We need a flange-mounted AC servo motor for the feed axes of our machine tools and handling machines, about 6,000 a year. It's an 850 W motor for our three-phase 200 V amplifier: 5.39 N m at 1,500 rpm all day, 15.2 N m in bursts, 2,500 rpm at the top. No gearbox and no holding brake. It bolts to a steel machine face in air of up to 40 °C, and there's no room for a fan. Some machines have an oil-filled gearbox right behind that face, and coolant splashes about outside, so neither may get in.

The machines exist already, so these sizes are fixed: 130 mm square flange, 110 h7 pilot 6 mm high, four holes for M8 on a 145 mm circle. The shaft has a 1:10 taper, 16 mm at the large end and 28 mm long, with a 5 mm key and an M10 x 1.25 thread; its tip stands 58 mm in front of the mounting face. Pulleys pull with up to 490 N across the shaft at the small end of the taper, and it sees 98 N along the axis. I want 20,000 hours without anyone touching the bearings.

The amplifier needs 5,000 incremental pulses a turn on A and B, an index, and pole signals U, V and W, all from a 5 V supply. The cables are made too: power plugs into an MS3102A18-10P receptacle and the encoder into an MS3102A20-29P, both on top. Keep the motor within 290 mm behind the mounting face, 120 mm above the shaft's axis and 15 kg, because one fitter has to lift it into place.

## Design

**What the shaft and the heat ask for**

Rated power is 5.39 N m × 157.1 rad/s = 847 W. The frame must carry off the losses without a fan, so heat matters as much as torque. The worst mechanical case is 490 N at the small end of the taper, 46 mm in front of the flange, together with 15.2 N m. The flange fixes the cross-section at 130 mm, which leaves length as the main freedom.

**Layout along the axis**

From the flange back come a front bracket, a ribbed frame from 14 to 207 mm, a rear bracket to 218 and an encoder cover to 262. A one-piece cast barrel would save a joint, but at 1.5° of draft its wall would grow by 5 mm over 193 mm. An extruded frame has an even wall and gets its ribs for nothing.

Four long M6 bolts clamp the brackets to the frame. On the flange's diagonals they would lie 6.5 mm from the M8 holes, and the two would cut into each other. They therefore stand 15° off the diagonals, on a radius of 66 mm, in open ports of the extrusion.

**Torque from ferrite**

Neodymium magnets would shorten the stack, but the flange keeps the motor just as wide and the length limit isn't pressing. Ferrite arcs 7 mm thick are enough: eight poles in three rows on a steel core. Glass tape binds them, and a 0.7 mm air gap remains between the tape and the stator.

The stator has 240 laminations of 0.5 mm and 24 slots. Twelve coils on single teeth would have shorter end turns, but their winding factor with eight poles is 0.87. Twelve coils that each span a full pole reach 1.0, so I take those, with 36 turns of 1.12 mm wire each. One slot per pole and phase cogs every 15°. Stepping the magnet rows by 5° cancels all of that but every third harmonic, and costs 4% of the torque.

I estimate 0.83 mWb a pole, which gives 0.98 N m/A cold and 0.86 warm. Rated torque then takes 5.39 / 0.86 = 6.3 A, and peak torque 17.7 A. At 2,500 rpm the cold motor makes about 147 V between lines, which leaves the amplifier some margin.

**A steel stack in a hot aluminium barrel**

Each phase has about 1.3 Ω when hot, so copper loss is 3 × 6.3² × 1.3 = 155 W. The outside, about 0.13 m², sheds some 90 W at 60 K above the air (12 W/m²K). The rest must go through the flange into the machine. I expect the frame to reach nearly 100 °C. That burns a hand at a touch, so a hot-surface sign lies on top of the frame, just in front of the power receptacle. A sign doesn't stop a hand that reaches in blind, so before release the motor also needs a guard wherever someone can reach it, and the heat test has to be run with that guard on. The frame is almost as wide as the flange, so a guard must stand out past the 130 mm. How much room the machines leave there, and how open the guard must be for the frame to shed its 90 W, has still to be worked out. The model doesn't have this guard yet.

The frame then outgrows the stack by 114 × 79 K × 11.4e-6 = 0.10 mm, a little less because the stack is hotter. The stack is ground to 114.1 mm and shrunk into three lands of 114 M7, which makes it 0.10 to 0.16 tight. At the loose end almost nothing is left when hot, so retaining compound fills two bands between the lands, each 30 mm long.

**Bearings for the overhung load**

A 6205 sits in the front bracket and a 6204 in the rear one, 196.5 mm apart. The front one carries 490 × 251 / 196.5 = 626 N, or about 650 N with the rotor's weight. With 98 N along the axis and a preload washer's 70 N, this counts as some 710 N. At its 14 kN rating and 1,500 rpm that means over 80,000 hours of fatigue life, so the grease will set the limit.

The front bearing locates the shaft. Its press fit of 0.01 mm is gone once the aluminium is 60 K warmer (52 × 60 × 10e-6 = 0.03), so a steel plate clamps the outer ring. The rear bearing slides against a wave washer and takes up the difference in growth, about 0.18 mm.

The shaft is C45. Its 16 mm section meets the collar 32.5 mm from the load and sees 40 MPa in bending and 19 MPa in torsion. The keyway governs: the 12.1 mm left at its inner end sees 68 and 44 MPa, some 100 combined. Doubled for the notch, that stays under C45's fatigue limit of about 250. The core is shrunk on without a key.

**Keeping the rotor's play out of the encoder**

A code disc straight on the motor shaft would save parts. But the rear bearing has play in its seat, and a 0.03 mm sideways shift at the 21 mm track radius reads as 0.08°, more than one pulse (0.072°). So the encoder has a spindle of its own in two small preloaded bearings, and is built and centred on the bench.

A bellows coupling needs length, and the shaft ends are only 3 mm apart. An Oldham slider fits there. Its 0.15 mm of play would let each tongue tip by about nine pulses either way, so a leaf spring in each tongue holds it against one flank.

The disc has 1,250 lines, interpolated fourfold. That makes 208 kHz at top speed, against the sensor's 1 MHz. The housing turns 45° each way on its three mounts, a whole pole pair in all, so it can always be brought into phase with the winding.

**Oil, coolant and earth**

A lip seal in the hub faces the gearbox oil. O-rings seal both ends of the frame, the bearing plate's screws and the power receptacle. Flat gaskets lie under the cover, the connector block and the encoder receptacle, and thread lock seals the screws that reach in from outside. The connector block stands on four bare feet and carries the receptacle on bare metal, so the screws earth both. The earth lead also has its own lug on the frame. The encoder's leads lie in a loop, so the cover comes off far enough to unplug them.

**Processes at 6,000 a year**

- Brackets, cover, connector block and encoder housing are die cast in A380, cored to thin walls, with 0.6 mm of stock where they are machined.
- The frame is sawn from 6063-T6 extrusion and bored.
- Laminations come from a progressive die, are welded into a stack and ground as one.
- Slot insulation is cut from polyester film faced with aramid paper, for class F.
- Slider, magnet holders and dust ring are moulded in glass-filled PBT, which stands the heat at the shaft's end.
- Bearings, seals, magnets, code disc, sensor and receptacles are bought.

**Assembly and service**

The wound stator drops into the heated frame from the rear, against a shoulder. The leads are joined to the receptacle and tied down through the open rear end. The rotor goes in from the front with its bearings and front bracket; the rear bracket and through bolts close the motor. The encoder follows, is phased and locked, and then comes the cover. In service, four screws open the cover and three free the encoder. A new encoder has to be phased again.

**Check against the brief**

- Rated and peak torque: to be tested; they rest on the flux estimate. Ferrite's resistance to demagnetising at peak current on a cold start is part of that test.
- 2,500 rpm on 200 V: met at light load, with 147 V; peak torque at that speed is to be tested.
- Continuous duty at 40 °C: to be tested. It relies on the steel face for over a third of the heat. The encoder's JST GH plug is rated to 85 °C: its temperature must be worked out, or a hotter-rated plug chosen.
- Safe to touch: missed wherever someone can reach the motor, until it has its guard.
- 490 N and 98 N: met by shaft and bearings.
- 20,000 hours: met for fatigue; grease life at this heat is to be tested. The parts list names no grease or shields yet; both have to be chosen for 20,000 hours at nearly 100 °C.
- Flange, pilot, taper, thread and receptacles: met (130 mm, four 9 mm holes on 145; 110 h7 x 6; 16 x 28 at 1:10; M10 x 1.25). The seal's hub stands 5.5 mm beyond the pilot; the buyer must say whether the machines clear it.
- 5,000 pulses with index and pole signals, from 5 V: met.
- Length behind the face: met, 262 mm of 290. Height above the axis: met, 106 mm of 120 without the plug.
- Mass: met by estimate, about 13 kg of 15.
- Oil and coolant: to be tested. NBR ages fast near 100 °C, so the seals' life needs a sum first, or they become FKM.
- 6,000 a year: the processes suit it; tooling isn't costed.

The weak spots are the stack's fit at its loose limit when hot, and wear of the slider, which is greased once for life. Before release, the compound's strength after ageing and the slider's wear over 20,000 hours need proof.

design.py (build123d, millimetres) builds the pieces and their assembly, and ends with product, the parts list, where each made piece names the folder of its shop programs. Its other words: bodies: what moves as one, the first standing still; joins: how the copies of a body hold; joints: a tree, each at 0 in the pose drawn; cables: drawn only; order: each copy with the way it comes from, and how far; show: about six seconds of the product at work; stands: false if it is held, hung or bolted down; mounted: what a wall, door or bench holds; in_place: wound, tied or threaded where it sits; carries: the load of its use; yearly: how many are made in a year; spec: the ratings, loads, sizes and flows of such a product; drives: what moves each axis; tolerances: datums, sizes and fits that matter, by piece. Part 1 of 3:

FILE: design.py
"""Flange-mounted AC servo motor: 850 W, 8 poles, taper shaft, oil seal, incremental optical encoder.

Pieces on the axis are built about z, which runs from the flange to the rear; their y is up.
A size that ends in _AT or _END is a station: its distance behind the flange face.
"""
from math import atan, cos, degrees, radians, sin, tan

from build123d import *


# Screws: pitch, tap drill, clearance hole
THREADS = {2: (0.4, 1.6, 2.4), 2.5: (0.45, 2.05, 2.9), 3: (0.5, 2.5, 3.4), 4: (0.7, 3.3, 4.5), 6: (1, 5, 6.6)}
DRILL_POINT = 140
STOCK = 0.6  # on the machined faces of die castings
DRAFT, CORE_DRAFT, CAST_R = 1.5, 3, 0.55
LEAD_IN = 0.5
GASKET_T, GASKET_FIT = 1, 0.8  # 50 Shore A, squeezed by a fifth
O_RING_CORD, O_GROOVE_W, O_RING_FIT = 1.5, 2, 1.15  # all O-rings are squeezed by 23%
M3_WASHER, M4_WASHER = (3.2, 7, 0.5), (4.3, 9, GASKET_FIT)  # ISO 7089: bore, outside, thickness

# Mounting face: the usual 130 servo flange, 145 bolt circle for M8, pilot 110 h7
FLANGE, FLANGE_R, FLANGE_T = 130, 21, 12
MOUNT_CIRCLE, MOUNT_HOLE = 145, 9
PILOT_D, PILOT_H, PILOT_RIM, DISH_AT = 109.98, 6, 3.5, -5
HUB_D, HUB_AT = 48, -11.5
POCKET_W, POCKET_L, POCKET_R, POCKET_FLOOR = 15, 16, 41, 2
POCKET_ANGLES = (30, 150, 270)
FRONT_WALL, RIM_WALL, POCKET_WALL, CORING_R, CORING_FLOOR, BOSS_D = 3.5, 3, 2.5, 59, 3.5, 16
BOLT_R, BOLT_ANGLE = 66, 30
BOLT_L, BOLT_THREAD_L, BOLT_SHANK, BOLT_HEAD_D, BOLT_HEAD_H, BOLT_KEY, BOLT_SOCKET = 210, 20, 5.35, 10, 6, 5, 3.3  # M6
BOLT_SINK_D, BOLT_SINK, LOCK_WASHER_T = 12, 8.5, 1.6  # depth and washer
PLATE_SCREW_R, PLATE_SCREW_L, PLATE_SINK_D = 33, 25, 9
PLATE_RING_D = 5  # an O-ring round each of these screws, between its boss and the bearing plate

# Frame
FRAME_AT, FRAME_L = 14, 193
HALF, BARREL_R, PROFILE_R = 64.5, 63, 0.5
RIB_PITCH, RIB_W, RIBS = 7.6, 2.4, 11
ARM = RIB_PITCH * (RIBS - 1) / 2 + RIB_W / 2
SIDE_GROOVES = (7, 7, 7, 4.5)  # depths from the middle out, as far as the barrel allows
PORT_D = 6.6
TOP_GROOVES = ((28.5, 32.5, 6.5), (34.5, 37, 2.5))  # from, to, depth
PROFILE_BORE, SHOULDER_BORE, SHOULDER_L, STATOR_SEAT_D, END_ROOM_D = 112, 113, 1.5, 114, 115.6
# The stack is shrunk into three lands, which stay tight at rated heat. Retaining compound for 180 C fills two shallow bands between them.
BOND_D, BOND_L, BOND_FROM, BOND_RAMP = 114.2, 30, (15, 75), 1  # from the stack's front
SEAT_RELIEF_D, SEAT_RELIEF_W = 114.6, 2  # at the stator's shoulder
SPIGOT_SEAT_D, SPIGOT_SEAT_L, SPIGOT_D, SPIGOT_L, SPIGOT_BORE = 116, 7, 115.97, 6, 110
O_RING_D, O_GROOVE_D, O_GROOVE_FROM = 113, SPIGOT_SEAT_D - 2 * O_RING_FIT, 2
LABEL_W, LABEL_L, LABEL_AT, FILM_T = 53, 71, 89.5, 0.25
HEAT_SIGN_R, HEAT_SIGN_AT = 16, 147  # a triangle, from its middle to its corners

# Bearings (bore, outside, width, inner ring's outside) and seal
FRONT_BEARING, FRONT_BEARING_AT = (25, 52, 15, 33.6), 1  # 6205
REAR_BEARING, REAR_BEARING_AT = (20, 47, 14, 28.6), 198  # 6204
ENCODER_BEARING = (8, 16, 5, 10.6)  # 688
BEARING_PRESS, BEARING_SLIDE = 0.01, 0.02
FRONT_BEARING_END, REAR_BEARING_END = FRONT_BEARING_AT + FRONT_BEARING[2], REAR_BEARING_AT + REAR_BEARING[2]
FRONT_BOSS_D, FRONT_BOSS_END, ABUTMENT_D, ABUTMENT_AT = 58, FRONT_BEARING_END - 0.3, 44, -2
PLATE_D, PLATE_T = 76, 4
PLATE_RING_SEAT_D, PLATE_RING_AT = PLATE_RING_D + 2 * O_RING_CORD, FRONT_BEARING_END - O_RING_FIT
SEAL_D, SEAL_W, SEAL_AT, SEAL_STOP_D = 35, 6, -11, 30  # ISO 6194 type 1
WAVE_D, WAVE_BORE, WAVE_T, WAVE_ROOM, WAVE_H = 46.5, 39, 0.5, 2, 2.3
CLIP_GROOVE_D, CLIP_GROOVE_W, CLIP_T = 23.9, 1.3, 1.2  # DIN 471

# Rear bracket and encoder cover
REAR_AT, REAR_T, CASTING_R = FRAME_AT + FRAME_L, 11, 63.5
REAR_END = REAR_AT + REAR_T
REAR_WEB, REAR_BOSS_D, REAR_BOSS_L, TRAY_D = 3.5, 56, 10, 115
LIP_SEAT_D, LIP_D, LIP_L = 120, 119.9, 3
STRIP_W, STRIP_TOP, PAD_TOP = 42, 67.7, 68
COVER_AT, EAR_END, COVER_END, EAR_FROM, COVER_DRAFT = REAR_END + GASKET_FIT, 251, 256, 25.5, 1
CAP_D, CAP_END, COVER_WALL, BAY_W, PAD_BAY_W, PAD_WALL = 104, 262, 3, 48, 37, 5
COVER_SCREW_ANGLE, COVER_SCREW_L, COVER_SCREW_AT, COVER_SINK_D = 61, 30, 240.5, 7.6

# Receptacles, MIL-DTL-5015 box mounting: thread, flange, hole square, rear shell, pin
POWER = dict(thread=28.6, flange=35, holes=27, rear=25, pin=2.4)  # shell 18, 1 1/8-18 UNEF
SIGNAL = dict(thread=31.75, flange=38, holes=29.4, rear=26.5, pin=1.6)  # shell 20, 1 1/4-18 UNEF
POWER_AT, SIGNAL_AT = 184, 237
SHELL_FLANGE_T, SHELL_L, SHELL_REAR_L, PIN_SUNK, CUP_L = 3, 19.5, 5, 4, 3.5
SHELL_PITCH, SHELL_TURNS, SHELL_THREAD_DEPTH = 25.4 / 18, 10, 0.7
POWER_PIN_PITCH = 6.6
SIGNAL_PIN_RINGS = ((8.8, 11), (4.4, 5), (0, 1))
BLOCK_BASE, BLOCK_R, BLOCK_LIP, BLOCK_TOP, BLOCK_H = 45, 4, 5.3, 37, 19
BLOCK_ROOM, BLOCK_ARM, BLOCK_ROOF, BLOCK_HOLE, COVER_HOLE = 37, 17.5, 3.5, 26, 27.5
BLOCK_RECESS_D, BLOCK_RING_D = 51, 29  # the gasket's recess between the block's four feet, and the O-ring under the receptacle
LEAD_HOLE_D, LEAD_HOLE_AT, GROMMET_BORE, EARTH_AT = 14, 190, 10.5, 171
LUG_D, LUG_T, LUG_BARREL_D, LUG_BARREL_FROM, LUG_END, LUG_ANGLE = 8, 0.8, 3.4, 7, 11.8, 325  # JIS C 2805 R1.25-4
TOOTHED_WASHER = (4.3, 8, 0.5)  # DIN 6797
POWER_SCREW_L, SIGNAL_SCREW_L = 30, 8

# Shaft: taper 1:10, M10 x 1.25, DIN 6885 key
TIP_AT, TIP_THREAD, TIP_PITCH, TIP_RELIEF_D, TIP_CENTRE = -58, 10, 1.25, 8.2, 4
TAPER_D, TAPER_AT, TAPER_L, TAPER = 16, -18, 28, 0.1
COLLAR_D, COLLAR_AT, COLLAR_FILLET = 24.95, -13.5, 3
KEY_W, KEYWAY_W, KEY_L, KEY_FLOOR, KEY_AT, KEY_ANGLE = 5, 4.98, 22, 4.3, -33, 225  # P9 keyway
SHOULDER_D, SHOULDER_END, STOP_D, CORE_SEAT_D, NECK_D = 31, 30, 34, 30.03, 26
RELIEF_W, RELIEF_DEPTH = 2, 0.25
STUB_D, SHAFT_END, REAR_CENTRE, SLOT_W, SLOT_DEPTH = 16, 216, 4.25, 4, 3  # the centre hole leaves the slot's flanks whole

# Stator: 24 slots, single-layer winding with end turns in two tiers
STACK_AT, LAMINATION_T, LAMINATIONS = 46, 0.5, 240
STACK_L = LAMINATIONS * LAMINATION_T
STACK_END = STACK_AT + STACK_L
STATOR_D, STATOR_BORE, SLOTS, TOOTH_W = 114.1, 74.4, 24, 3.6
SLOT_MOUTH, SLOT_FROM, SLOT_TO, VARNISH = 2.8, 38.3, 50, 0.04
SLOT_ANGLE = 360 / SLOTS
WELD_NOTCHES, WELD_NOTCH_D = 4, 3
WEDGE_T, WEDGE_R, WEDGE_LAP, CUFF = 0.5, 0.3, 2.5, 2.5
COIL_SPAN, TIER_COILS = 3 * SLOT_ANGLE, 6
LOW_FROM, LOW_TO, LOW_INNER_R, LOW_OUTER_R, END_TURN_R = 3, 15, 50.3, 55.3, 41.1
HIGH_FROM, HIGH_INNER = LOW_TO + FILM_T, END_TURN_R + 0.8
TAPE_T, TAPE_LAP = 0.4, 3
SEPARATOR_R, SEPARATOR_ANGLE = (END_TURN_R, 51), 28
BELT_H, BELT_TONGUE, BELT_SEAM = 18, 29, 1  # height; degrees of a tongue and of the seam
LEAD_D, LEAD_RADII, LINK_D, LINK_RADII = 2, (43.3, 45.4, 47.5), 1.6, (51.2, 52.9, 54.6)
FIRST_COILS, COIL_TAIL = (210, 270, 330), 8  # where U, V and W begin; a coil starts so many degrees before its middle and finishes as many after
TIE_W, TIE_T = 1.5, 0.5

# Rotor: 8 poles in three stepped rows
CORE_D, CORE_BORE, POLES, ROWS, SKEW = 57.9, 30, 8, 3, 5
MAGNET_R, MAGNET_T, MAGNET_L, MAGNET_ARC, MAGNET_PLAY, BAND_T = 29, 7, 40, 42, 0.2, 0.5  # play at each end of a magnet
HOLDER_D, HOLDER_T, FINGER_W, FINGER_H = 71.4, 1.3, 1.3, 5
ROW_PITCH = MAGNET_L + 2 * MAGNET_PLAY + HOLDER_T
CORE_L = ROWS * ROW_PITCH - HOLDER_T
CORE_AT = STACK_AT + (STACK_L - CORE_L) / 2
END_PLATE_D, END_PLATE_BORE, END_PLATE_T = 2 * (MAGNET_R + MAGNET_T), 29.98, 3

# Encoder
COUPLING_T, COUPLING_GAP, TONGUE_L, TONGUE_PLAY = 2, 0.5, 15, 0.15
SLIT_L, SLIT_W, SLIT_LIP, WINDOW_L = 12, 1, 0.8, 7.2  # the leaf's pocket in each tongue
LEAF_L, LEAF_W, LEAF_T, LEAF_R, LEAF_NOTCH, LEAF_FREE = 11.4, 2.8, 0.2, 1, 1, 7  # when free it is bent so many degrees further
HEAD_AT = SHAFT_END + COUPLING_T + 2 * COUPLING_GAP
HEAD_L, HEAD_NECK_D, SPINDLE_END, SPINDLE_TAP = 4, 10, 245.5, 7
MOUNT_R, MOUNT_L, MOUNT_ANGLES, MOUNT_TAP = 39.5, 20, (30, 150, 270), 7
PHASING = 360 / POLES  # the housing turns so far each way: a whole pole pair in all
HOUSING_AT, HOUSING_T, HOUSING_D = REAR_END + MOUNT_L, 4, 90
NOSE_SEAT_D, NOSE_D, NOSE_AT, NOSE_L, NOSE_BORE = 24, 23.95, 215, 5, 18.5
HOUSING_END = HOUSING_AT + HOUSING_T
PAIR_SPAN, PAIR_STOP_D, PAIR_STOP_T = 12, 13, 1.5  # from ball row to ball row
PAIR_AT = HOUSING_END - PAIR_SPAN - ENCODER_BEARING[2]
PRELOAD_D, PRELOAD_WIRE, PRELOAD_COILS, PRELOAD_FREE = 15.6, 1, 2.5, 17  # 11 N between the outer rings
PRELOAD_L = PAIR_SPAN - ENCODER_BEARING[2]
DISC_D, DISC_BORE, DISC_T, DISC_HUB_D, HUB_COLLAR_L, HUB_FLOOR, HUB_SCREW_L = 50, 14, 1, 20, 1, 2, 8
TRACK_R, DETECTOR_W, DETECTOR_H, DISC_GAP = 21, 5, 0.9, 0.5  # the sensor reads across a gap of 0.2 to 1
RING_BORE, RING_WALL, RING_STEP, RING_SKIRT, POST_D, POST_R, POST_H = 66.6, 1.5, 1, 0.7, 6, 29, 7
POST_ANGLES = (35, 145, 215, 325)
SHELF_FROM, EMITTER_D, EMITTER_H, EMITTER_RIM, EMITTER_SEAT_D, EMITTER_SEAT_H = 5, 4.7, 6, 0.4, 8, 10.6  # TO-46
BOARD_T, BOARD_D, BOARD_HOLE, BOARD_NOTCH_W = 1.6, 66, 8, 10
BOARD_AT, DISC_AT = HOUSING_END + POST_H, HOUSING_END + BOARD_T + DETECTOR_H + DISC_GAP
DETECTOR_BOARD_R, DETECTOR_BOARD_ANGLES = (12.5, 32.8), (222, 318)
DETECTOR_SCREW_R, DETECTOR_SCREW_ANGLES = 29, (228, 312)  # outside the disc
DOWEL_D, DOWEL_L, DOWEL_SEAT_D, DOWEL_HOLE, DOWEL_R, DOWEL_ANGLES = 2, 6, 2.02, 2.1, 21, (230, 310)
HEADER_R, HEADER_ANGLE, HEADER_PINS, HEADER_PITCH, HEADER_PIN_D, HEADER_HOLE = 28.6, 246, 9, 1.27, 0.45, 0.65
HEADER_W, HEADER_H, HEADER_PIN_L, CONTACT_D = 2.1, 1, 4, 0.9
HEADER_SOCKET_H = POST_H - BOARD_T - HEADER_H
SOCKET_R, SOCKET_PINS, SOCKET_PITCH, SOCKET_H = 25, 15, 1.25, 4.25  # JST GH
EMITTER_LEG, EMITTER_LEG_L, EMITTER_PAD_X, EMITTER_PAD_HOLE = 1.25, 2.5, 9.5, 0.8
EMITTER_PADS = [(EMITTER_PAD_X, side * EMITTER_LEG - TRACK_R) for side in (1, -1)]

UP = (Align.CENTER, Align.CENTER, Align.MIN)
DOWN = (Align.CENTER, Align.CENTER, Align.MAX)


def polar(r, angle):
    return r * cos(radians(angle)), r * sin(radians(angle))


def lean(length, angle):
    return length * tan(radians(angle))


def around(r, angles, z=0):
    """Places on a circle, each with its x pointing outward."""
    return [Location((*polar(r, a), z), (0, 0, a)) for a in angles]


def quarters(first):
    return [first + 90 * k for k in range(4)]


def square(side):
    return [(x * side / 2, y * side / 2) for x, y in ((1, 1), (-1, 1), (-1, -1), (1, -1))]


def polygon(points, plane=Plane.XY):
    """A closed sketch through (u, v) or (u, v, corner radius)."""
    with BuildSketch(plane) as sketch:
        with BuildLine():
            Polyline([p[:2] for p in points], close=True)
        make_face()
        for u, v, radius in (p for p in points if len(p) == 3):
            fillet(sketch.vertices().sort_by_distance((u, v, 0))[0], radius)
    return sketch.sketch


def section(points):
    """Half of a round piece, through (radius, z)."""
    return polygon(points, Plane.XZ)


def sector(inner, outer, start, end):
    with BuildSketch() as sketch:
        with BuildLine():
            arcs = [CenterArc((0, 0), r, start, end - start) for r in (inner, outer)]
            for t in (0, 1):
                Line(arcs[0] @ t, arcs[1] @ t)
        make_face()
    return sketch.sketch


def corners(wire):
    """The vertices at which a wire turns by more than 20 degrees."""
    edges = wire.order_edges()
    return [wire.vertices().sort_by_distance(b @ 0)[0] for a, b in zip(edges, edges[1:] + edges[:1]) if (a % 1).get_angle(b % 0) > 20]


def tapped_hole(d, depth):
    """A blind thread below z = 0, with its tap drill 1.5 pitches deeper."""
    pitch, drill, _ = THREADS[d]
    floor = -depth - 1.5 * pitch
    with BuildPart() as hole:
        revolve(section([(0, 0), (d / 2, 0), (d / 2, -depth), (drill / 2, -depth), (drill / 2, floor),
                         (0, floor - lean(drill / 2, 90 - DRILL_POINT / 2))]), Axis.Z)
    return hole.part


def cored_pocket(mouth, depth):
    """A pocket with draft, sunk from a level face."""
    with BuildPart() as pocket:
        extrude(mouth, -depth)
        draft(pocket.faces().filter_by(Plane.XY, reverse=True), Plane(mouth), -CORE_DRAFT)
        fillet(pocket.faces().sort_by(Axis.Z)[0].edges(), CAST_R)
    return pocket.part


def body_outline(z, top=HALF):
    """The castings' outline: a barrel with four arms, and the receptacle's strip up to top."""
    with BuildSketch(Plane.XY.offset(z)) as sketch:
        Circle(CASTING_R)
        Rectangle(2 * HALF, 2 * ARM)
        Rectangle(2 * ARM, 2 * HALF)
        if top > HALF:
            Rectangle(STRIP_W, top, align=(Align.CENTER, Align.MIN))
        fillet(sketch.vertices(), 1.2)
    return sketch.sketch


def spigot_contour(face, way):
    """A bracket's spigot from its tip to the joint face at z = face; it points along way."""
    r = SPIGOT_D / 2
    return [(r - LEAD_IN, face + way * SPIGOT_L), (r, face + way * (SPIGOT_L - LEAD_IN)), (r, face)]


def spigot_cut(face, way):
    """What the lathe takes off round a spigot, with the O-ring's groove."""
    near, far, tip = (face + way * z for z in (O_GROOVE_FROM, O_GROOVE_FROM + O_GROOVE_W, SPIGOT_L))
    *nose, root = spigot_contour(face, way)
    return section([(SPIGOT_BORE / 2 - 2, tip), *nose, (SPIGOT_D / 2, far), (O_GROOVE_D / 2, far), (O_GROOVE_D / 2, near),
                    (SPIGOT_D / 2, near), root, (FLANGE, face), (FLANGE, tip + way * 2), (SPIGOT_BORE / 2 - 2, tip + way * 2)])


# ---------------------------------------------------------------- housing

PORT_X, PORT_Y = polar(BOLT_R, BOLT_ANGLE)
BOLT_ANGLES, MOUNT_HOLE_ANGLES, COVER_SCREW_ANGLES = quarters(BOLT_ANGLE), quarters(45), quarters(COVER_SCREW_ANGLE)
EARTH_X = -POWER_PIN_PITCH / 2  # in line with pin D


def frame_profile():
    """The extruded section: ribbed sides, a flat band above and below, eight open bolt ports."""
    corner = (Align.MIN, Align.MIN)
    with BuildSketch() as quadrant:
        Rectangle(HALF, PORT_Y, align=corner)
        Rectangle(PORT_Y, HALF, align=corner)
        with Locations((PORT_X, PORT_Y), (PORT_Y, PORT_X)):
            Circle(ARM - PORT_Y)
        with Locations((PORT_X, PORT_Y)):
            Rectangle(HALF - PORT_X, ARM - PORT_Y, align=corner)
        with Locations((PORT_Y, PORT_X)):
            Rectangle(ARM - PORT_Y, HALF - PORT_X, align=corner)
        for k, depth in enumerate(SIDE_GROOVES):
            with Locations((HALF, (k + 0.5) * RIB_PITCH)):
                Rectangle(2 * depth, RIB_PITCH - RIB_W, mode=Mode.SUBTRACT)
        for start, end, depth in TOP_GROOVES:
            with Locations(((start + end) / 2, HALF)):
                Rectangle(end - start, 2 * depth, mode=Mode.SUBTRACT)
        add(sector(PROFILE_BORE / 2, BARREL_R, 0, 90))
        with Locations((PORT_X, PORT_Y), (PORT_Y, PORT_X)):
            Circle(PORT_D / 2, mode=Mode.SUBTRACT)
        with Locations((PORT_X, PORT_Y + PORT_D / 2)):  # the last groove of the side opens its port
            Rectangle(HALF - PORT_X, PORT_Y + PORT_D / 2 - ARM + RIB_PITCH, align=(Align.MIN, Align.MAX), mode=Mode.SUBTRACT)
        fillet([v for v in corners(quadrant.face().outer_wire()) if min(v.X, v.Y) > 0.1], PROFILE_R)
    with BuildSketch() as profile:
        add(quadrant.sketch)
        mirror(about=Plane.YZ)
        mirror(about=Plane.XZ)
        Circle(PROFILE_BORE / 2, mode=Mode.SUBTRACT)
    return profile.sketch


def frame_bore():
    """The bore from the front end to the rear end, as (radius, z). It stands 2.5 clear of the end turns."""
    seat, room, shoulder, stator, bond = (d / 2 for d in (SPIGOT_SEAT_D, END_ROOM_D, SHOULDER_BORE, STATOR_SEAT_D, BOND_D))
    start, end, back = STACK_AT - FRAME_AT, STACK_END - FRAME_AT, FRAME_L - SPIGOT_SEAT_L
    bands = [(r, start + z + along) for z in BOND_FROM for r, along in ((stator, -BOND_RAMP), (bond, 0), (bond, BOND_L), (stator, BOND_L + BOND_RAMP))]
    return [(seat + LEAD_IN, 0), (seat, 2 * LEAD_IN), (seat, SPIGOT_SEAT_L), (room, SPIGOT_SEAT_L + 1), (room, start - SHOULDER_L), (shoulder, start - SHOULDER_L),
            (shoulder, start), (stator, start), *bands, (stator, end), (room, end + 2), (room, back - 1), (seat, back), (seat, FRAME_L - 2 * LEAD_IN), (seat + LEAD_IN, FRAME_L)]


def on_top(x, station, height):
    """A place on top of the motor with its z pointing up, in the coordinates of the axis."""
    return Location((x, height, station), (-90, 0, 0))


def make_frame():
    with BuildPart() as frame:
        extrude(frame_profile(), FRAME_L)
        revolve(section([(0, 0), *frame_bore(), (0, FRAME_L)]), Axis.Z, mode=Mode.SUBTRACT)
        with Locations((0, 0, STACK_AT - FRAME_AT)):
            Cylinder(SEAT_RELIEF_D / 2, SEAT_RELIEF_W, align=UP, mode=Mode.SUBTRACT)
        wall = 2 * (HALF - STATOR_SEAT_D / 2)
        with Locations(on_top(0, LEAD_HOLE_AT - FRAME_AT, HALF)):
            Hole(LEAD_HOLE_D / 2, wall)
        with Locations(on_top(EARTH_X, EARTH_AT - FRAME_AT, HALF)):
            Hole(4 / 2, wall)  # M4
        with Locations([on_top(x, POWER_AT - FRAME_AT + z, HALF) for x, z in square(POWER["holes"])]):
            Hole(3 / 2, wall)  # M3
    return frame.part


def front_bracket_casting():
    pilot, hub, boss, seat = PILOT_D / 2 + STOCK, HUB_D / 2, FRONT_BOSS_D / 2, FRONT_BEARING[1] / 2 - STOCK
    dish, floor, bore = PILOT_D / 2 - PILOT_RIM, DISH_AT + FRONT_WALL, SPIGOT_BORE / 2
    spigot, tip, boss_end = SPIGOT_D / 2 + STOCK, FRAME_AT + SPIGOT_L + STOCK, FRONT_BOSS_END + STOCK
    seal, stop, abutment = SEAL_D / 2 - STOCK, SEAL_STOP_D / 2 - STOCK, ABUTMENT_D / 2 - STOCK
    with BuildPart() as room:  # the hollow between hub and spigot, less its ribs and bosses
        revolve(section([(boss + 0.3, floor, 0.8), (bore - 2.4, floor, 1.5), (bore - 0.8, 4, 2), (bore, tip), (bore, tip + 1), (boss - 0.3, tip + 1),
                         (boss - 0.3, boss_end)]), Axis.Z)
        with BuildSketch(Plane.XY.offset(POCKET_FLOOR + POCKET_WALL)):
            with Locations(around(POCKET_R - POCKET_L / 2 - 1.5, POCKET_ANGLES)):
                RectangleRounded(2 * POCKET_L, POCKET_W + 4, 2, align=(Align.MIN, Align.CENTER))
        extrude(amount=floor - POCKET_FLOOR - POCKET_WALL - 1, taper=-CORE_DRAFT, mode=Mode.SUBTRACT)
        with BuildSketch(Plane.XY.offset(floor - 1)):
            with Locations(around((boss + bore) / 2, range(0, 360, 60))):
                Rectangle(bore - boss + 6, RIM_WALL)
        extrude(amount=FLANGE_T - floor, taper=2, mode=Mode.SUBTRACT)
        with Locations(around(PLATE_SCREW_R, (0, 180), floor - 1)):
            Cone(5.9, 5.4, boss_end - floor + 1, align=UP, mode=Mode.SUBTRACT)
    with BuildPart() as casting:
        with BuildSketch(Plane.XY.offset(-STOCK)):
            RectangleRounded(FLANGE, FLANGE, FLANGE_R)
        extrude(amount=FLANGE_T + STOCK, taper=DRAFT)
        extrude(body_outline(FLANGE_T), FRAME_AT - FLANGE_T + STOCK, taper=DRAFT)
        revolve(section([(0, HUB_AT), (hub - 0.8, HUB_AT, 2.5), (hub, DISH_AT, 3.5), (dish - 0.5, DISH_AT), (dish, -PILOT_H),
                         (pilot, -PILOT_H), (pilot + 0.25, -STOCK), (spigot + 0.25, -STOCK), (spigot + 0.25, FRAME_AT + STOCK), (spigot, tip),
                         (boss + 1, tip), (boss + 1, boss_end), (0, boss_end)]), Axis.Z)
        with Locations((0, 0, boss_end)):
            Cylinder(bore - 1, SPIGOT_L, align=UP, mode=Mode.SUBTRACT)
        add(room.part, mode=Mode.SUBTRACT)
        revolve(section([(0, HUB_AT), (seal, HUB_AT), (seal - 0.35, SEAL_AT + SEAL_W - STOCK, CAST_R), (stop + 0.1, SEAL_AT + SEAL_W - STOCK),
                         (stop, SEAL_AT + SEAL_W + 1), (stop + 0.2, ABUTMENT_AT + STOCK), (abutment - 0.2, ABUTMENT_AT + STOCK, CAST_R),
                         (abutment, FRONT_BEARING_AT + STOCK), (seat - 0.5, FRONT_BEARING_AT + STOCK, 1), (seat + 0.2, boss_end),
                         (0, boss_end)]), Axis.Z, mode=Mode.SUBTRACT)
        with BuildSketch(Plane.XY.offset(DISH_AT)):
            with Locations(around(POCKET_R, POCKET_ANGLES)):
                RectangleRounded(POCKET_L, POCKET_W, 1.5)
        extrude(amount=POCKET_FLOOR - DISH_AT, taper=CORE_DRAFT + 1, mode=Mode.SUBTRACT)
        fillet(casting.edges(Select.LAST).group_by(Axis.Z)[-1], 0.8)
        with BuildSketch(Plane.XY.offset(FRAME_AT + STOCK)) as coring:  # the flange is cored out from behind, between its bosses
            RectangleRounded(FLANGE - 2 * RIM_WALL, FLANGE - 2 * RIM_WALL, FLANGE_R - RIM_WALL)
            Circle(CORING_R, mode=Mode.SUBTRACT)
            with Locations(around(MOUNT_CIRCLE / 2 + BOSS_D / 2, MOUNT_HOLE_ANGLES)):
                SlotCenterToCenter(BOSS_D, BOSS_D, mode=Mode.SUBTRACT)
                Rectangle(3 * BOSS_D, RIM_WALL, mode=Mode.SUBTRACT)
            with Locations(around(BOLT_R, BOLT_ANGLES)):
                Circle(BOSS_D / 2, mode=Mode.SUBTRACT)
            fillet([v for face in coring.faces() for v in corners(face.outer_wire())], 1.2)
        add([cored_pocket(mouth, FRAME_AT + STOCK - CORING_FLOOR) for mouth in coring.sketch.faces()], mode=Mode.SUBTRACT)
        with Locations(around(MOUNT_CIRCLE / 2, MOUNT_HOLE_ANGLES, -STOCK)):  # cored leads for the drills
            Cone(MOUNT_HOLE / 2 - 0.3, MOUNT_HOLE / 2 - 0.9, FLANGE_T - 1.5, align=UP, mode=Mode.SUBTRACT)
        with Locations(around(BOLT_R, BOLT_ANGLES, -STOCK)):
            Cone(BOLT_SINK_D / 2 - 0.3, BOLT_SINK_D / 2 - 0.8, BOLT_SINK, align=UP, mode=Mode.SUBTRACT)
        with Locations(around(PLATE_SCREW_R, (0, 180), DISH_AT)):
            Cone(THREADS[4][2] / 2 - 0.2, THREADS[4][2] / 2 - 0.7, 10, align=UP, mode=Mode.SUBTRACT)
        with Locations(around(PLATE_SCREW_R, (0, 180), boss_end)):
            Cone(THREADS[4][2] / 2 - 0.7, THREADS[4][2] / 2 - 0.2, 9, align=DOWN, mode=Mode.SUBTRACT)
    return casting.part


# Turned contours of the front bracket, as (radius, z)
PILOT_CONTOUR = [(PILOT_D / 2 - LEAD_IN, -PILOT_H), (PILOT_D / 2, LEAD_IN - PILOT_H), (PILOT_D / 2, 0)]
SEAL_CONTOUR = [(SEAL_D / 2 + LEAD_IN, HUB_AT), (SEAL_D / 2, HUB_AT + LEAD_IN), (SEAL_D / 2, SEAL_AT + SEAL_W), (SEAL_STOP_D / 2, SEAL_AT + SEAL_W)]
FRONT_SEAT_R = (FRONT_BEARING[1] - BEARING_PRESS) / 2
FRONT_SEAT_CONTOUR = [(FRONT_SEAT_R + LEAD_IN, FRONT_BOSS_END), (FRONT_SEAT_R, FRONT_BOSS_END - LEAD_IN), (FRONT_SEAT_R, FRONT_BEARING_AT),
                      (ABUTMENT_D / 2, FRONT_BEARING_AT), (ABUTMENT_D / 2, ABUTMENT_AT), (SEAL_STOP_D / 2, ABUTMENT_AT)]


def make_front_bracket():
    with BuildPart() as bracket:
        add(front_bracket_casting())
        revolve(spigot_cut(FRAME_AT, 1), Axis.Z, mode=Mode.SUBTRACT)
        revolve(section([*PILOT_CONTOUR, (FLANGE, 0), (FLANGE, -PILOT_H)]), Axis.Z, mode=Mode.SUBTRACT)
        revolve(section([(0, HUB_AT), *SEAL_CONTOUR, *FRONT_SEAT_CONTOUR[::-1], (PLATE_D / 2 + 1, FRONT_BOSS_END),
                         (PLATE_D / 2 + 1, FRONT_BOSS_END + 2), (0, FRONT_BOSS_END + 2)]), Axis.Z, mode=Mode.SUBTRACT)
        face = Location((0, 0, 0), (180, 0, 0))
        with Locations([p * face for p in around(MOUNT_CIRCLE / 2, MOUNT_HOLE_ANGLES)]):
            Hole(MOUNT_HOLE / 2)
        with Locations([p * face for p in around(BOLT_R, BOLT_ANGLES)]):
            CounterBoreHole(THREADS[6][2] / 2, BOLT_SINK_D / 2, BOLT_SINK)
        with Locations([p * face for p in around(PLATE_SCREW_R, (0, 180), DISH_AT)]):
            CounterSinkHole(THREADS[4][2] / 2, PLATE_SINK_D / 2, counter_sink_angle=90)
        with Locations(around(PLATE_SCREW_R, (0, 180), PLATE_RING_AT)):
            Cylinder(PLATE_RING_SEAT_D / 2, O_RING_FIT, align=UP, mode=Mode.SUBTRACT)
    return bracket.part


def rear_bracket_casting():
    spigot, bore, boss, seat = SPIGOT_D / 2 + STOCK, SPIGOT_BORE / 2, REAR_BOSS_D / 2, REAR_BEARING[1] / 2 - STOCK
    back, lip, tip, nose = REAR_T + STOCK, REAR_T + LIP_L + STOCK, -SPIGOT_L - STOCK, -REAR_BOSS_L - STOCK
    floor, hole, tray = REAR_BEARING_END + WAVE_ROOM - REAR_AT - STOCK, NOSE_SEAT_D / 2 - STOCK, TRAY_D / 2
    with BuildPart() as room:  # the tray behind the web, less its ribs and the bosses of the encoder's mounts
        revolve(section([(boss + 0.3, REAR_WEB, 1.5), (tray - 0.6, REAR_WEB, 1.5), (tray, lip), (boss - 0.3, lip)]), Axis.Z)
        with BuildSketch(Plane.XY.offset(REAR_WEB - 1)):
            with Locations(around((boss + tray) / 2, range(30, 360, 60))):
                Rectangle(tray - boss + 4, RIM_WALL)
        extrude(amount=REAR_T - REAR_WEB - 1, taper=CORE_DRAFT, mode=Mode.SUBTRACT)
        with Locations(around(MOUNT_R, MOUNT_ANGLES, REAR_WEB - 1)):
            Cone(3.8, 3.4, back - REAR_WEB + 1, align=UP, mode=Mode.SUBTRACT)
    with BuildPart() as casting:
        extrude(body_outline(-STOCK, STRIP_TOP), back + STOCK, taper=DRAFT)
        revolve(section([(0, nose), (boss - 0.3, nose), (boss + 0.2, -STOCK, 1.5), (bore - 0.4, -STOCK, 1.5), (bore, tip), (spigot, tip),
                         (spigot + 0.25, -STOCK), (LIP_D / 2 + STOCK + 0.2, -STOCK), (LIP_D / 2 + STOCK + 0.2, back), (LIP_D / 2 + STOCK, lip),
                         (tray - 1, lip), (tray - 1, back), (0, back)]), Axis.Z)
        add(room.part, mode=Mode.SUBTRACT)
        revolve(section([(0, nose), (seat + 0.2, nose), (seat - 0.55, floor, 1), (hole - 0.3, floor), (hole, back), (0, back)]), Axis.Z, mode=Mode.SUBTRACT)
        with BuildSketch(Plane.XY.offset(-STOCK)) as coring:  # cored out under the frame's end, between the bolts
            Rectangle(2 * (HALF - POCKET_WALL), 2 * EAR_FROM)
            Rectangle(2 * EAR_FROM, 2 * (HALF - POCKET_WALL))
            Circle(CORING_R, mode=Mode.SUBTRACT)
            fillet(coring.vertices(), 1.2)
            for bolt, screw in zip(BOLT_ANGLES, COVER_SCREW_ANGLES):
                SlotArc(Edge.make_circle(CORING_R + 1.3, start_angle=bolt + 4, end_angle=screw - 0.5), 2.6)
        extrude(amount=back - CORING_FLOOR, taper=CORE_DRAFT, mode=Mode.SUBTRACT)
        fillet(casting.edges(Select.LAST).group_by(Axis.Z)[-1], CAST_R)
        with Locations(around(BOLT_R, BOLT_ANGLES, back)):  # cored leads for the tap drills
            Cone(1.9, 2.35, REAR_T - 1, align=DOWN, mode=Mode.SUBTRACT)
        with Locations(around(BOLT_R, COVER_SCREW_ANGLES, back)):
            Cone(1.15, 1.55, REAR_T - 2.5, align=DOWN, mode=Mode.SUBTRACT)
    return casting.part


# Turned contours of the rear bracket, as (radius, z)
REAR_SEAT_R, WAVE_SEAT = (REAR_BEARING[1] + BEARING_SLIDE) / 2, REAR_BEARING_END + WAVE_ROOM - REAR_AT
REAR_SEAT_CONTOUR = [(REAR_SEAT_R + LEAD_IN, -REAR_BOSS_L), (REAR_SEAT_R, LEAD_IN - REAR_BOSS_L), (REAR_SEAT_R, WAVE_SEAT), (NOSE_SEAT_D / 2, WAVE_SEAT)]
NOSE_SEAT_CONTOUR = [(NOSE_SEAT_D / 2 + LEAD_IN, REAR_T), (NOSE_SEAT_D / 2, REAR_T - LEAD_IN)]
LIP_CONTOUR = [(LIP_D / 2 - LEAD_IN, REAR_T + LIP_L), (LIP_D / 2, REAR_T + LIP_L - LEAD_IN), (LIP_D / 2, REAR_T)]


def make_rear_bracket():
    beyond, inside = REAR_T + 2 * LIP_L, TRAY_D / 2 - 2
    with BuildPart() as bracket:
        add(rear_bracket_casting())
        revolve(spigot_cut(0, -1), Axis.Z, mode=Mode.SUBTRACT)
        revolve(section([(0, -REAR_BOSS_L - 1), (REAR_BOSS_D / 2 + 1, -REAR_BOSS_L - 1), (REAR_BOSS_D / 2 + 1, -REAR_BOSS_L), *REAR_SEAT_CONTOUR,
                         *NOSE_SEAT_CONTOUR[::-1], (inside, REAR_T), (inside, REAR_T + LIP_L), *LIP_CONTOUR, (FLANGE, REAR_T), (FLANGE, beyond),
                         (0, beyond)]), Axis.Z, mode=Mode.SUBTRACT)
        with Locations(around(BOLT_R, BOLT_ANGLES, REAR_T)):
            Hole(6 / 2)  # M6
        with Locations(around(BOLT_R, COVER_SCREW_ANGLES, REAR_T)):
            Hole(4 / 2)  # M4
        with Locations(around(MOUNT_R, MOUNT_ANGLES, REAR_T)):
            add(tapped_hole(3, MOUNT_TAP), mode=Mode.SUBTRACT)
    return bracket.part


COVER_L, EAR_L, CAP_L = COVER_END - COVER_AT, EAR_END - COVER_AT, CAP_END - COVER_AT
SIGNAL_Z, COVER_SINK_Z = SIGNAL_AT - COVER_AT, COVER_SCREW_AT - COVER_AT
LIP_SEAT_CONTOUR = [(LIP_SEAT_D / 2 + 0.3, 0), (LIP_SEAT_D / 2, 0.3), (LIP_SEAT_D / 2, LIP_L)]


def cover_port():
    """The hole under the encoder receptacle, which a slide of the die forms."""
    with BuildPart() as port:
        with Locations(on_top(0, SIGNAL_Z, PAD_TOP + STOCK)):
            Cone(COVER_HOLE / 2 - 0.7, COVER_HOLE / 2, 14, align=DOWN)
    return port.part


def cover_casting():
    cap, clear, ceiling = CAP_D / 2, THREADS[4][2] / 2, COVER_L - COVER_WALL
    with BuildPart() as room:  # round between the ears, and flat behind the four sides
        with BuildSketch(Plane.XY.offset(-STOCK)) as floor:
            Circle(LIP_SEAT_D / 2 - STOCK / 2)
            Rectangle(2 * (HALF - COVER_WALL), BAY_W)
            Rectangle(BAY_W, 2 * (HALF - COVER_WALL))
            Rectangle(PAD_BAY_W, PAD_TOP - PAD_WALL, align=(Align.CENTER, Align.MIN))
            fillet(floor.vertices().filter_by(lambda v: abs(v.X) > PAD_BAY_W / 2 + 1), 2)
        extrude(amount=ceiling + STOCK, taper=DRAFT + 0.2)
        fillet(room.edges().group_by(Axis.Z)[-1], 0.8)
        revolve(section([(0, ceiling), (cap - 2.3, ceiling), (cap - 4.3, CAP_L - COVER_WALL, 1.5), (0, CAP_L - COVER_WALL)]), Axis.Z)
    with BuildPart() as casting:
        extrude(body_outline(-STOCK, PAD_TOP + STOCK + lean(COVER_L, COVER_DRAFT)), COVER_L + STOCK, taper=COVER_DRAFT)
        with BuildSketch(Plane.XY.offset(EAR_L)):
            Rectangle(2 * FLANGE, 2 * FLANGE)
            Circle(CASTING_R - 1, mode=Mode.SUBTRACT)
            Rectangle(2 * FLANGE, 2 * EAR_FROM, mode=Mode.SUBTRACT)
            Rectangle(2 * EAR_FROM, 2 * FLANGE, mode=Mode.SUBTRACT)
        extrude(amount=COVER_L - EAR_L + 1, taper=-CORE_DRAFT, mode=Mode.SUBTRACT)
        revolve(section([(0, COVER_L), (cap, COVER_L), (cap - 2, CAP_L, 2), (0, CAP_L)]), Axis.Z)
        add(room.part, mode=Mode.SUBTRACT)
        add(cover_port(), mode=Mode.SUBTRACT)
        with Locations(around(BOLT_R, COVER_SCREW_ANGLES, COVER_SINK_Z)):
            Cone(COVER_SINK_D / 2, COVER_SINK_D / 2 + 0.7, COVER_L - COVER_SINK_Z, align=UP, mode=Mode.SUBTRACT)
            Cone(clear + 0.7, clear, COVER_SINK_Z + STOCK, align=DOWN, mode=Mode.SUBTRACT)
        with Locations(around(BOLT_R, [90 - a for a in COVER_SCREW_ANGLES], -STOCK)):  # the idle ears are cored out
            Cone(3.2, 2.2, EAR_L - COVER_WALL, align=UP, mode=Mode.SUBTRACT)
    return casting.part


def make_encoder_cover():
    with BuildPart() as cover:
        add(cover_casting())
        revolve(section([(0, -1), (FLANGE, -1), (FLANGE, 0), *LIP_SEAT_CONTOUR, (0, LIP_L)]), Axis.Z, mode=Mode.SUBTRACT)
        with Locations(on_top(0, SIGNAL_Z, PAD_TOP)):
            Box(FLANGE, FLANGE, 3, align=UP, mode=Mode.SUBTRACT)
            with Locations(square(SIGNAL["holes"])):
                Hole(3 / 2, PAD_WALL + 3)  # M3
    return cover.part


def block_window(z=0, room=BLOCK_ROOM, arm=BLOCK_ARM):
    with BuildSketch(Plane.XY.offset(z)) as sketch:
        Rectangle(room, arm)
        Rectangle(arm, room)
        fillet(sketch.vertices(), 2.5)
    return sketch.sketch


def block_casting():
    top, roof = BLOCK_H + STOCK, BLOCK_H - BLOCK_ROOF
    with BuildPart() as casting:
        with BuildSketch(Plane.XY.offset(-STOCK)):
            RectangleRounded(BLOCK_BASE, BLOCK_BASE, BLOCK_R)
        extrude(amount=BLOCK_LIP + STOCK, taper=CORE_DRAFT)
        with BuildSketch(Plane.XY.offset(BLOCK_LIP)):
            RectangleRounded(BLOCK_BASE - 2.5, BLOCK_BASE - 2.5, BLOCK_R - 1)
        with BuildSketch(Plane.XY.offset(top)):
            RectangleRounded(BLOCK_TOP, BLOCK_TOP, BLOCK_R - 1)
        loft(ruled=True)
        loft([block_window(-STOCK), block_window(roof, BLOCK_TOP - 5, BLOCK_ARM - 2)], ruled=True, mode=Mode.SUBTRACT)
        with Locations((0, 0, -STOCK)):
            Cone(BLOCK_HOLE / 2 + 1.2, BLOCK_HOLE / 2, top + STOCK, align=UP, mode=Mode.SUBTRACT)
        with Locations([(x, y, -STOCK) for x, y in square(POWER["holes"])]):
            Cone(THREADS[3][2] / 2 + 0.8, THREADS[3][2] / 2, top + STOCK, align=UP, mode=Mode.SUBTRACT)
    return casting.part


BLOCK_GROOVE_R = (BLOCK_RING_D + O_RING_CORD) / 2


def make_connector_block():
    """Its four corners stand bare on the bare frame, and the receptacle's flange lies bare on its top: the screws earth both, metal on metal."""
    with BuildPart() as block:
        add(block_casting())
        Box(FLANGE, FLANGE, BLOCK_H, align=UP, mode=Mode.INTERSECT)
        Cylinder(BLOCK_RECESS_D / 2, GASKET_FIT, align=UP, mode=Mode.SUBTRACT)
        with BuildSketch(Plane.XY.offset(BLOCK_H)):
            Circle(BLOCK_GROOVE_R + O_GROOVE_W / 2)
            Circle(BLOCK_GROOVE_R - O_GROOVE_W / 2, mode=Mode.SUBTRACT)
        extrude(amount=-O_RING_FIT, mode=Mode.SUBTRACT)
    return block.part


def make_through_bolt():
    """An M6 socket screw longer than the frame, with its shank at the rolling diameter."""
    shank, head = BOLT_SHANK / 2, BOLT_HEAD_D / 2
    with BuildPart() as bolt:
        revolve(section([(0, -BOLT_L), (6 / 2, -BOLT_L), (6 / 2, BOLT_THREAD_L - BOLT_L), (shank, BOLT_THREAD_L - BOLT_L), (shank, 0), (head, 0),
                         (head, BOLT_HEAD_H - LEAD_IN), (head - LEAD_IN, BOLT_HEAD_H), (0, BOLT_HEAD_H)]), Axis.Z)
        with BuildSketch(Plane.XY.offset(BOLT_HEAD_H)):
            RegularPolygon(BOLT_KEY / 2, 6, major_radius=False)
        extrude(amount=-BOLT_SOCKET, mode=Mode.SUBTRACT)
    return bolt.part


def make_bearing_plate():
    with BuildPart() as plate:
        Cylinder(PLATE_D / 2, PLATE_T, align=UP)
        Hole(ABUTMENT_D / 2)
        with PolarLocations(PLATE_SCREW_R, 2):
            Hole(4 / 2)  # M4
    return plate.part


def make_cover_gasket():
    with BuildPart() as gasket:
        with BuildSketch():
            add(body_outline(0, STRIP_TOP - 0.3))
            Circle(LIP_SEAT_D / 2, mode=Mode.SUBTRACT)
            with Locations(around(BOLT_R, COVER_SCREW_ANGLES)):  # they hold the washers that limit its squeeze
                Circle(M4_WASHER[1] / 2, mode=Mode.SUBTRACT)
        extrude(amount=GASKET_T)
    return gasket.part


def make_block_gasket():
    with BuildPart() as gasket:
        with BuildSketch():
            Rectangle(BLOCK_BASE - 1, BLOCK_BASE - 1)
            Circle(BLOCK_RECESS_D / 2 - 0.3, mode=Mode.INTERSECT)
            add(block_window(), mode=Mode.SUBTRACT)
            with Locations(square(POWER["holes"])):
                Circle(THREADS[3][2] / 2, mode=Mode.SUBTRACT)
        extrude(amount=GASKET_T)
    return gasket.part


def make_heat_sign():
    """The warning of a hot surface, between the label and the power receptacle."""
    with BuildPart() as sign:
        extrude(polygon([(*polar(HEAT_SIGN_R, a), 2) for a in (90, 210, 330)]), FILM_T, dir=(0, 0, 1))
    return sign.part


def make_label():
    with BuildPart() as label:
        with BuildSketch():
            RectangleRounded(LABEL_W, LABEL_L, 1.5)
        extrude(amount=FILM_T)
    return label.part


# ---------------------------------------------------------------- stator

FLANK = SLOT_ANGLE / 2
SLOT_R = (SLOT_TO * sin(radians(FLANK)) - TOOTH_W / 2) / (1 + sin(radians(FLANK)))  # the round floor meets both flanks
WEDGE_FROM, WEDGE_TO, LINING = SLOT_FROM + VARNISH, SLOT_FROM + VARNISH + WEDGE_LAP, VARNISH + FILM_T
BEND_R = TOOTH_W / 2 + LINING  # of the end turns, about a tooth's middle line


def slot_half(x, inset=0):
    """Half of a slot's width at x from the axis; the teeth have parallel flanks."""
    return lean(x, FLANK) - (TOOTH_W / 2 + inset) / cos(radians(FLANK))


def slot_outline(start, inset=0):
    """A slot along x, from start outward, less inset on its flanks and floor."""
    with BuildSketch() as sketch:
        with BuildLine():
            floor = CenterArc((SLOT_TO - SLOT_R, 0), SLOT_R - inset, -90 - FLANK, 180 + 2 * FLANK)
            Polyline(floor @ 1, (start, slot_half(start, inset)), (start, -slot_half(start, inset)), floor @ 0)
        make_face()
    return sketch.sketch


def make_lamination():
    with BuildPart() as lamination:
        with BuildSketch():
            Circle(STATOR_D / 2)
            Circle(STATOR_BORE / 2, mode=Mode.SUBTRACT)
            with PolarLocations(0, SLOTS):
                add(slot_outline(SLOT_FROM), mode=Mode.SUBTRACT)
            with PolarLocations(STATOR_BORE / 2, SLOTS):
                Rectangle(2 * (SLOT_FROM - STATOR_BORE / 2) + 1, SLOT_MOUTH, mode=Mode.SUBTRACT)
            with PolarLocations(STATOR_D / 2, WELD_NOTCHES, 45):
                Circle(WELD_NOTCH_D / 2, mode=Mode.SUBTRACT)
        extrude(amount=LAMINATION_T)
    return lamination.part


def make_slot_liner():
    with BuildPart() as liner:
        with BuildSketch(Plane.XY.offset(-CUFF)):
            add(slot_outline(WEDGE_FROM, VARNISH))
            add(slot_outline(SLOT_FROM, LINING), mode=Mode.SUBTRACT)
        extrude(amount=STACK_L + 2 * CUFF)
    return liner.part


def wedge_outline(inset=0):
    """The wedge's outside, less inset on its back and legs."""
    back, radius = WEDGE_FROM + inset, WEDGE_R + WEDGE_T - inset
    near, far = (slot_half(x, LINING + inset) for x in (back, WEDGE_TO))
    return polygon([(WEDGE_TO, far), (back, near, radius), (back, -near, radius), (WEDGE_TO, -far)])


def make_slot_wedge():
    """A U that shuts the slot's mouth; its legs lap the inside of the liner."""
    with BuildPart() as wedge:
        with BuildSketch(Plane.XY.offset(-CUFF)):
            add(wedge_outline())
            add(wedge_outline(WEDGE_T), mode=Mode.SUBTRACT)
        extrude(amount=STACK_L + 2 * CUFF)
    return wedge.part


def coil_side():
    """The bundle of 36 turns in the slot at half the coil's span."""
    with BuildSketch() as sketch:
        add(slot_outline(WEDGE_TO, LINING), rotation=COIL_SPAN / 2)
        add(wedge_outline(WEDGE_T), rotation=COIL_SPAN / 2)
    return sketch.sketch


def make_high_coil():
    """Its end turns stand straight out and arch over the low tier. Built about its middle."""
    rise, tooth = STACK_L / 2 + HIGH_FROM - BEND_R, (COIL_SPAN - SLOT_ANGLE) / 2
    knee = Axis((0, 0, rise), (*polar(1, tooth), 0))
    with BuildPart() as coil:
        extrude(coil_side(), rise)
        with BuildSketch(Plane.XY.offset(rise)) as bundle:
            add(slot_outline(HIGH_INNER, LINING), rotation=COIL_SPAN / 2)
        revolve(bundle.sketch, knee, 90)
        revolve(bundle.sketch.rotate(knee, 90), Axis.Z.reverse(), tooth)
        mirror(about=Plane.XZ)
        mirror(about=Plane.XY)
    return coil.part


def make_low_coil():
    """Its end turns are pressed outward over the yoke. Built about its middle."""
    half = COIL_SPAN / 2
    with BuildPart() as coil:
        with BuildSketch(Plane.XY.offset(STACK_L / 2 + LOW_FROM)) as bow:
            add(sector(LOW_INNER_R, LOW_OUTER_R, -half - 6, half + 6))
            for side in (-1, 1):
                add(sector(END_TURN_R, LOW_OUTER_R, side * half - 6, side * half + 6))
            fillet(bow.vertices().filter_by(lambda v: abs(Vector(v).length - LOW_OUTER_R) < 0.01), 5)
            fillet(bow.vertices().filter_by(lambda v: min(abs(Vector(v).length - r) for r in (END_TURN_R, LOW_INNER_R)) < 0.01), 1.5)
        extrude(amount=LOW_TO - LOW_FROM)
        fillet(coil.edges().group_by(Axis.Z)[-1], 1.2)
        extrude(coil_side(), STACK_L / 2 + LOW_FROM)
        extrude(coil_side().mirror(Plane.XZ), STACK_L / 2 + LOW_FROM, dir=(0, 0, 1))
        mirror(about=Plane.XY)
    return coil.part


def make_phase_separator():
    with BuildPart() as separator:
        with BuildSketch() as sketch:
            add(sector(*SEPARATOR_R, -SEPARATOR_ANGLE / 2, SEPARATOR_ANGLE / 2))
            fillet(sketch.vertices(), 1)
        extrude(amount=FILM_T)
    return separator.part


BELT_NOTCH, BELT_NOTCH_H = 360 / TIER_COILS - BELT_TONGUE, HIGH_FROM + VARNISH

def make_phase_belt():
    """It stands on the stack and girds the high tier. Its six tongues pass between the high coils' legs and the low coils' bows."""
    with BuildPart() as belt:
        extrude(sector(SLOT_TO, SLOT_TO + FILM_T, BELT_SEAM / 2, 360 - BELT_SEAM / 2), BELT_H, dir=(0, 0, 1))
        with BuildSketch():
            with PolarLocations(0, TIER_COILS):
                add(sector(SLOT_TO - 1, SLOT_TO + 1, -BELT_NOTCH / 2, BELT_NOTCH / 2))
        extrude(amount=BELT_NOTCH_H, dir=(0, 0, 1), mode=Mode.SUBTRACT)
    return belt.part


def make_end_turn_tape():
    """It is wound round the low tier and turned in over both of its edges."""
    inner, width = LOW_OUTER_R - TAPE_LAP, LOW_TO - LOW_FROM
    with BuildPart() as tape:
        revolve(section([(inner, 0), (LOW_OUTER_R, 0), (LOW_OUTER_R, width), (inner, width), (inner, width + TAPE_T), (LOW_OUTER_R + TAPE_T, width + TAPE_T),
                         (LOW_OUTER_R + TAPE_T, -TAPE_T), (inner, -TAPE_T)]), Axis.Z)
    return tape.part


CROWN_H = HIGH_FROM + 2 * (SLOT_R - LINING)
LINK_H, LEAD_H = HIGH_FROM + SLOT_R, CROWN_H + LEAD_D / 2


def make_lead_tie():
    """Lacing tape round a high coil's crown, the links beside it and the phase leads on top of it."""
    inner, outer, top = END_TURN_R, LINK_RADII[-1] + LINK_D / 2 + 0.2, LEAD_H + LEAD_D / 2 + 0.1
    with BuildPart() as tie:
        with BuildSketch(Plane.XZ) as loop:
            inside = add(polygon([(inner, LOW_TO), (SEPARATOR_R[1], LOW_TO), (outer, LINK_H - 0.5), (outer, LINK_H + 1), (LEAD_RADII[-1] + 1, top), (inner, top, 2)]))
            offset(amount=TIE_T)
            add(inside, mode=Mode.SUBTRACT)
        extrude(amount=TIE_W / 2, both=True)
    return tie.part


# ---------------------------------------------------------------- rotor

TAPER_END, TAPER_SMALL_D = TAPER_AT - TAPER_L, TAPER_D - TAPER * TAPER_L
FRONT_JOURNAL_D, REAR_JOURNAL_D = FRONT_BEARING[0] + BEARING_PRESS, REAR_BEARING[0] + BEARING_PRESS
CORE_SEAT_AT, CORE_SEAT_END = CORE_AT - END_PLATE_T, CORE_AT + CORE_L + END_PLATE_T + 1
TIP_RELIEF_W = 2 * TIP_PITCH
# diameter, from, width: thread relief, retaining ring, two grinding reliefs
SHAFT_GROOVES = [(TIP_RELIEF_D, TAPER_END - TIP_RELIEF_W, TIP_RELIEF_W), (CLIP_GROOVE_D, FRONT_BEARING_AT - CLIP_GROOVE_W, CLIP_GROOVE_W),
                 (FRONT_BEARING[0] - 2 * RELIEF_DEPTH, FRONT_BEARING_END - RELIEF_W, RELIEF_W),
                 (REAR_BEARING[0] - 2 * RELIEF_DEPTH, REAR_BEARING_AT, RELIEF_W)]


def shaft_contours(stock=0):
    """The shaft from each end up to its stop collar, as (radius, z), with stock on the ground faces."""
    small, collar, front, core, rear = (d / 2 + stock for d in (TAPER_SMALL_D, COLLAR_D, FRONT_JOURNAL_D, CORE_SEAT_D, REAR_JOURNAL_D))
    thread, shoulder, stop, neck, stub = (d / 2 for d in (TIP_THREAD, SHOULDER_D, STOP_D, NECK_D, STUB_D))
    groove, journal_end = FRONT_BEARING_AT - CLIP_GROOVE_W / 2, REAR_BEARING_END + LEAD_IN
    return ([(thread - 1, TIP_AT), (thread, TIP_AT + 1), (thread, TAPER_END), (small, TAPER_END), (TAPER_D / 2, TAPER_AT - 2 * stock / TAPER),
             (TAPER_D / 2, COLLAR_AT, COLLAR_FILLET), (collar - LEAD_IN, COLLAR_AT), (collar, COLLAR_AT + 2 * LEAD_IN), (collar, groove - 0.2), (front, groove + 0.2),
             (front, FRONT_BEARING_END), (shoulder, FRONT_BEARING_END), (shoulder, SHOULDER_END), (stop, SHOULDER_END + stop - shoulder), (stop, CORE_SEAT_AT)],
            [(stub - LEAD_IN, SHAFT_END), (stub, SHAFT_END - LEAD_IN), (stub, journal_end), (rear - LEAD_IN, journal_end), (rear, REAR_BEARING_END),
             (rear, REAR_BEARING_AT), (neck, REAR_BEARING_AT), (neck, CORE_SEAT_END), (core - LEAD_IN, CORE_SEAT_END), (core, CORE_SEAT_END - 2 * LEAD_IN),
             (core, CORE_SEAT_AT)])


def key_outline(width):
    with BuildSketch() as sketch:
        SlotOverall(KEY_L, width)
    return sketch.sketch


KEY_PLACE = Location(Plane((*polar(KEY_FLOOR, KEY_ANGLE), KEY_AT), x_dir=(0, 0, 1), z_dir=(*polar(1, KEY_ANGLE), 0)))


def make_shaft():
    front, rear = shaft_contours()
    with BuildPart() as shaft:
        revolve(section([(0, TIP_AT + lean(TIP_CENTRE / 2, 60)), (TIP_CENTRE / 2, TIP_AT), *front, *rear[::-1],
                         (REAR_CENTRE / 2, SHAFT_END), (0, SHAFT_END - lean(REAR_CENTRE / 2, 60))]), Axis.Z)
        for d, z, width in SHAFT_GROOVES:
            revolve(section([(d / 2, z), (STOP_D, z), (STOP_D, z + width), (d / 2, z + width)]), Axis.Z, mode=Mode.SUBTRACT)
        extrude(KEY_PLACE * key_outline(KEYWAY_W), KEY_W, mode=Mode.SUBTRACT)
        with Locations((0, 0, SHAFT_END)):
            Box(2 * STUB_D, SLOT_W, SLOT_DEPTH, align=DOWN, mode=Mode.SUBTRACT)
    return shaft.part


def make_rotor_core():
    with BuildPart() as core:
        Cylinder(CORE_D / 2, CORE_L, align=UP)
        Hole(CORE_BORE / 2)
        chamfer(core.edges().filter_by(GeomType.CIRCLE), LEAD_IN)
    return core.part


def make_end_plate():
    # the holes that are drilled in it to balance each rotor to G2.5 differ from one to the next, and are left off
    with BuildPart() as plate:
        Cylinder(END_PLATE_D / 2, END_PLATE_T, align=UP)
        Hole(END_PLATE_BORE / 2)
        chamfer(plate.edges().filter_by(GeomType.CIRCLE).group_by(Axis.Z)[0].sort_by(SortBy.RADIUS)[0], LEAD_IN)
    return plate.part


def make_magnet():
    with BuildPart() as magnet:
        extrude(sector(MAGNET_R, MAGNET_R + MAGNET_T, -MAGNET_ARC / 2, MAGNET_ARC / 2), MAGNET_L, dir=(0, 0, 1))
    return magnet.part


def make_magnet_holder():
    """A ring between two rows of magnets. Its fingers space the poles of both rows, and step one row against the other."""
    with BuildPart() as holder:
        with BuildSketch():
            Circle(HOLDER_D / 2)
            Circle(MAGNET_R, mode=Mode.SUBTRACT)
        extrude(amount=HOLDER_T)
        for z, turn, way in ((0, 0, -1), (HOLDER_T, SKEW, 1)):
            with BuildSketch(Plane.XY.offset(z)):
                with PolarLocations(MAGNET_R + MAGNET_T / 2, POLES, 180 / POLES + turn):
                    Rectangle(MAGNET_T - 2, FINGER_W)
            extrude(amount=way * FINGER_H, taper=1)
    return holder.part


def make_ring(bore, outside, width):
    with BuildPart() as ring:
        Cylinder(outside / 2, width, align=UP)
        Hole(bore / 2)
    return ring.part


# ---------------------------------------------------------------- encoder

def housing_casting():
    nose, back, bore, seat = NOSE_AT - HOUSING_AT - STOCK, HOUSING_T + STOCK, NOSE_BORE / 2 - STOCK, ENCODER_BEARING[1] / 2 - STOCK
    pair, stop, rim = PAIR_AT - HOUSING_AT, PAIR_STOP_D / 2 - STOCK, HOUSING_D / 2
    with BuildPart() as casting:
        revolve(section([(bore + 0.1, nose), (NOSE_D / 2 + 0.4, nose), (NOSE_D / 2 + 0.9, -STOCK, 1), (rim - 0.25, -STOCK), (rim, back), (seat + 0.3, back),
                         (seat - 0.45, pair + STOCK, CAST_R), (stop + 0.2, pair + STOCK), (stop, pair - PAIR_STOP_T - STOCK),
                         (bore - 0.45, pair - PAIR_STOP_T - STOCK, CAST_R)]), Axis.Z)
    return casting.part


# Turned contours of the encoder housing, as (radius, z)
NOSE_Z, PAIR_Z = NOSE_AT - HOUSING_AT, PAIR_AT - HOUSING_AT
PAIR_SEAT_R, RING_SEAT_R, NOSE_ROOT_R = (ENCODER_BEARING[1] + BEARING_SLIDE) / 2, RING_BORE / 2 - 0.1, NOSE_D / 2 + 0.2
NOSE_CONTOUR = [(NOSE_D / 2 - LEAD_IN, NOSE_Z), (NOSE_D / 2, NOSE_Z + LEAD_IN), (NOSE_D / 2, NOSE_Z + NOSE_L), (NOSE_ROOT_R, NOSE_Z + NOSE_L + 1),
                (NOSE_ROOT_R, 0, 1), (HOUSING_D / 2 + 2, 0)]
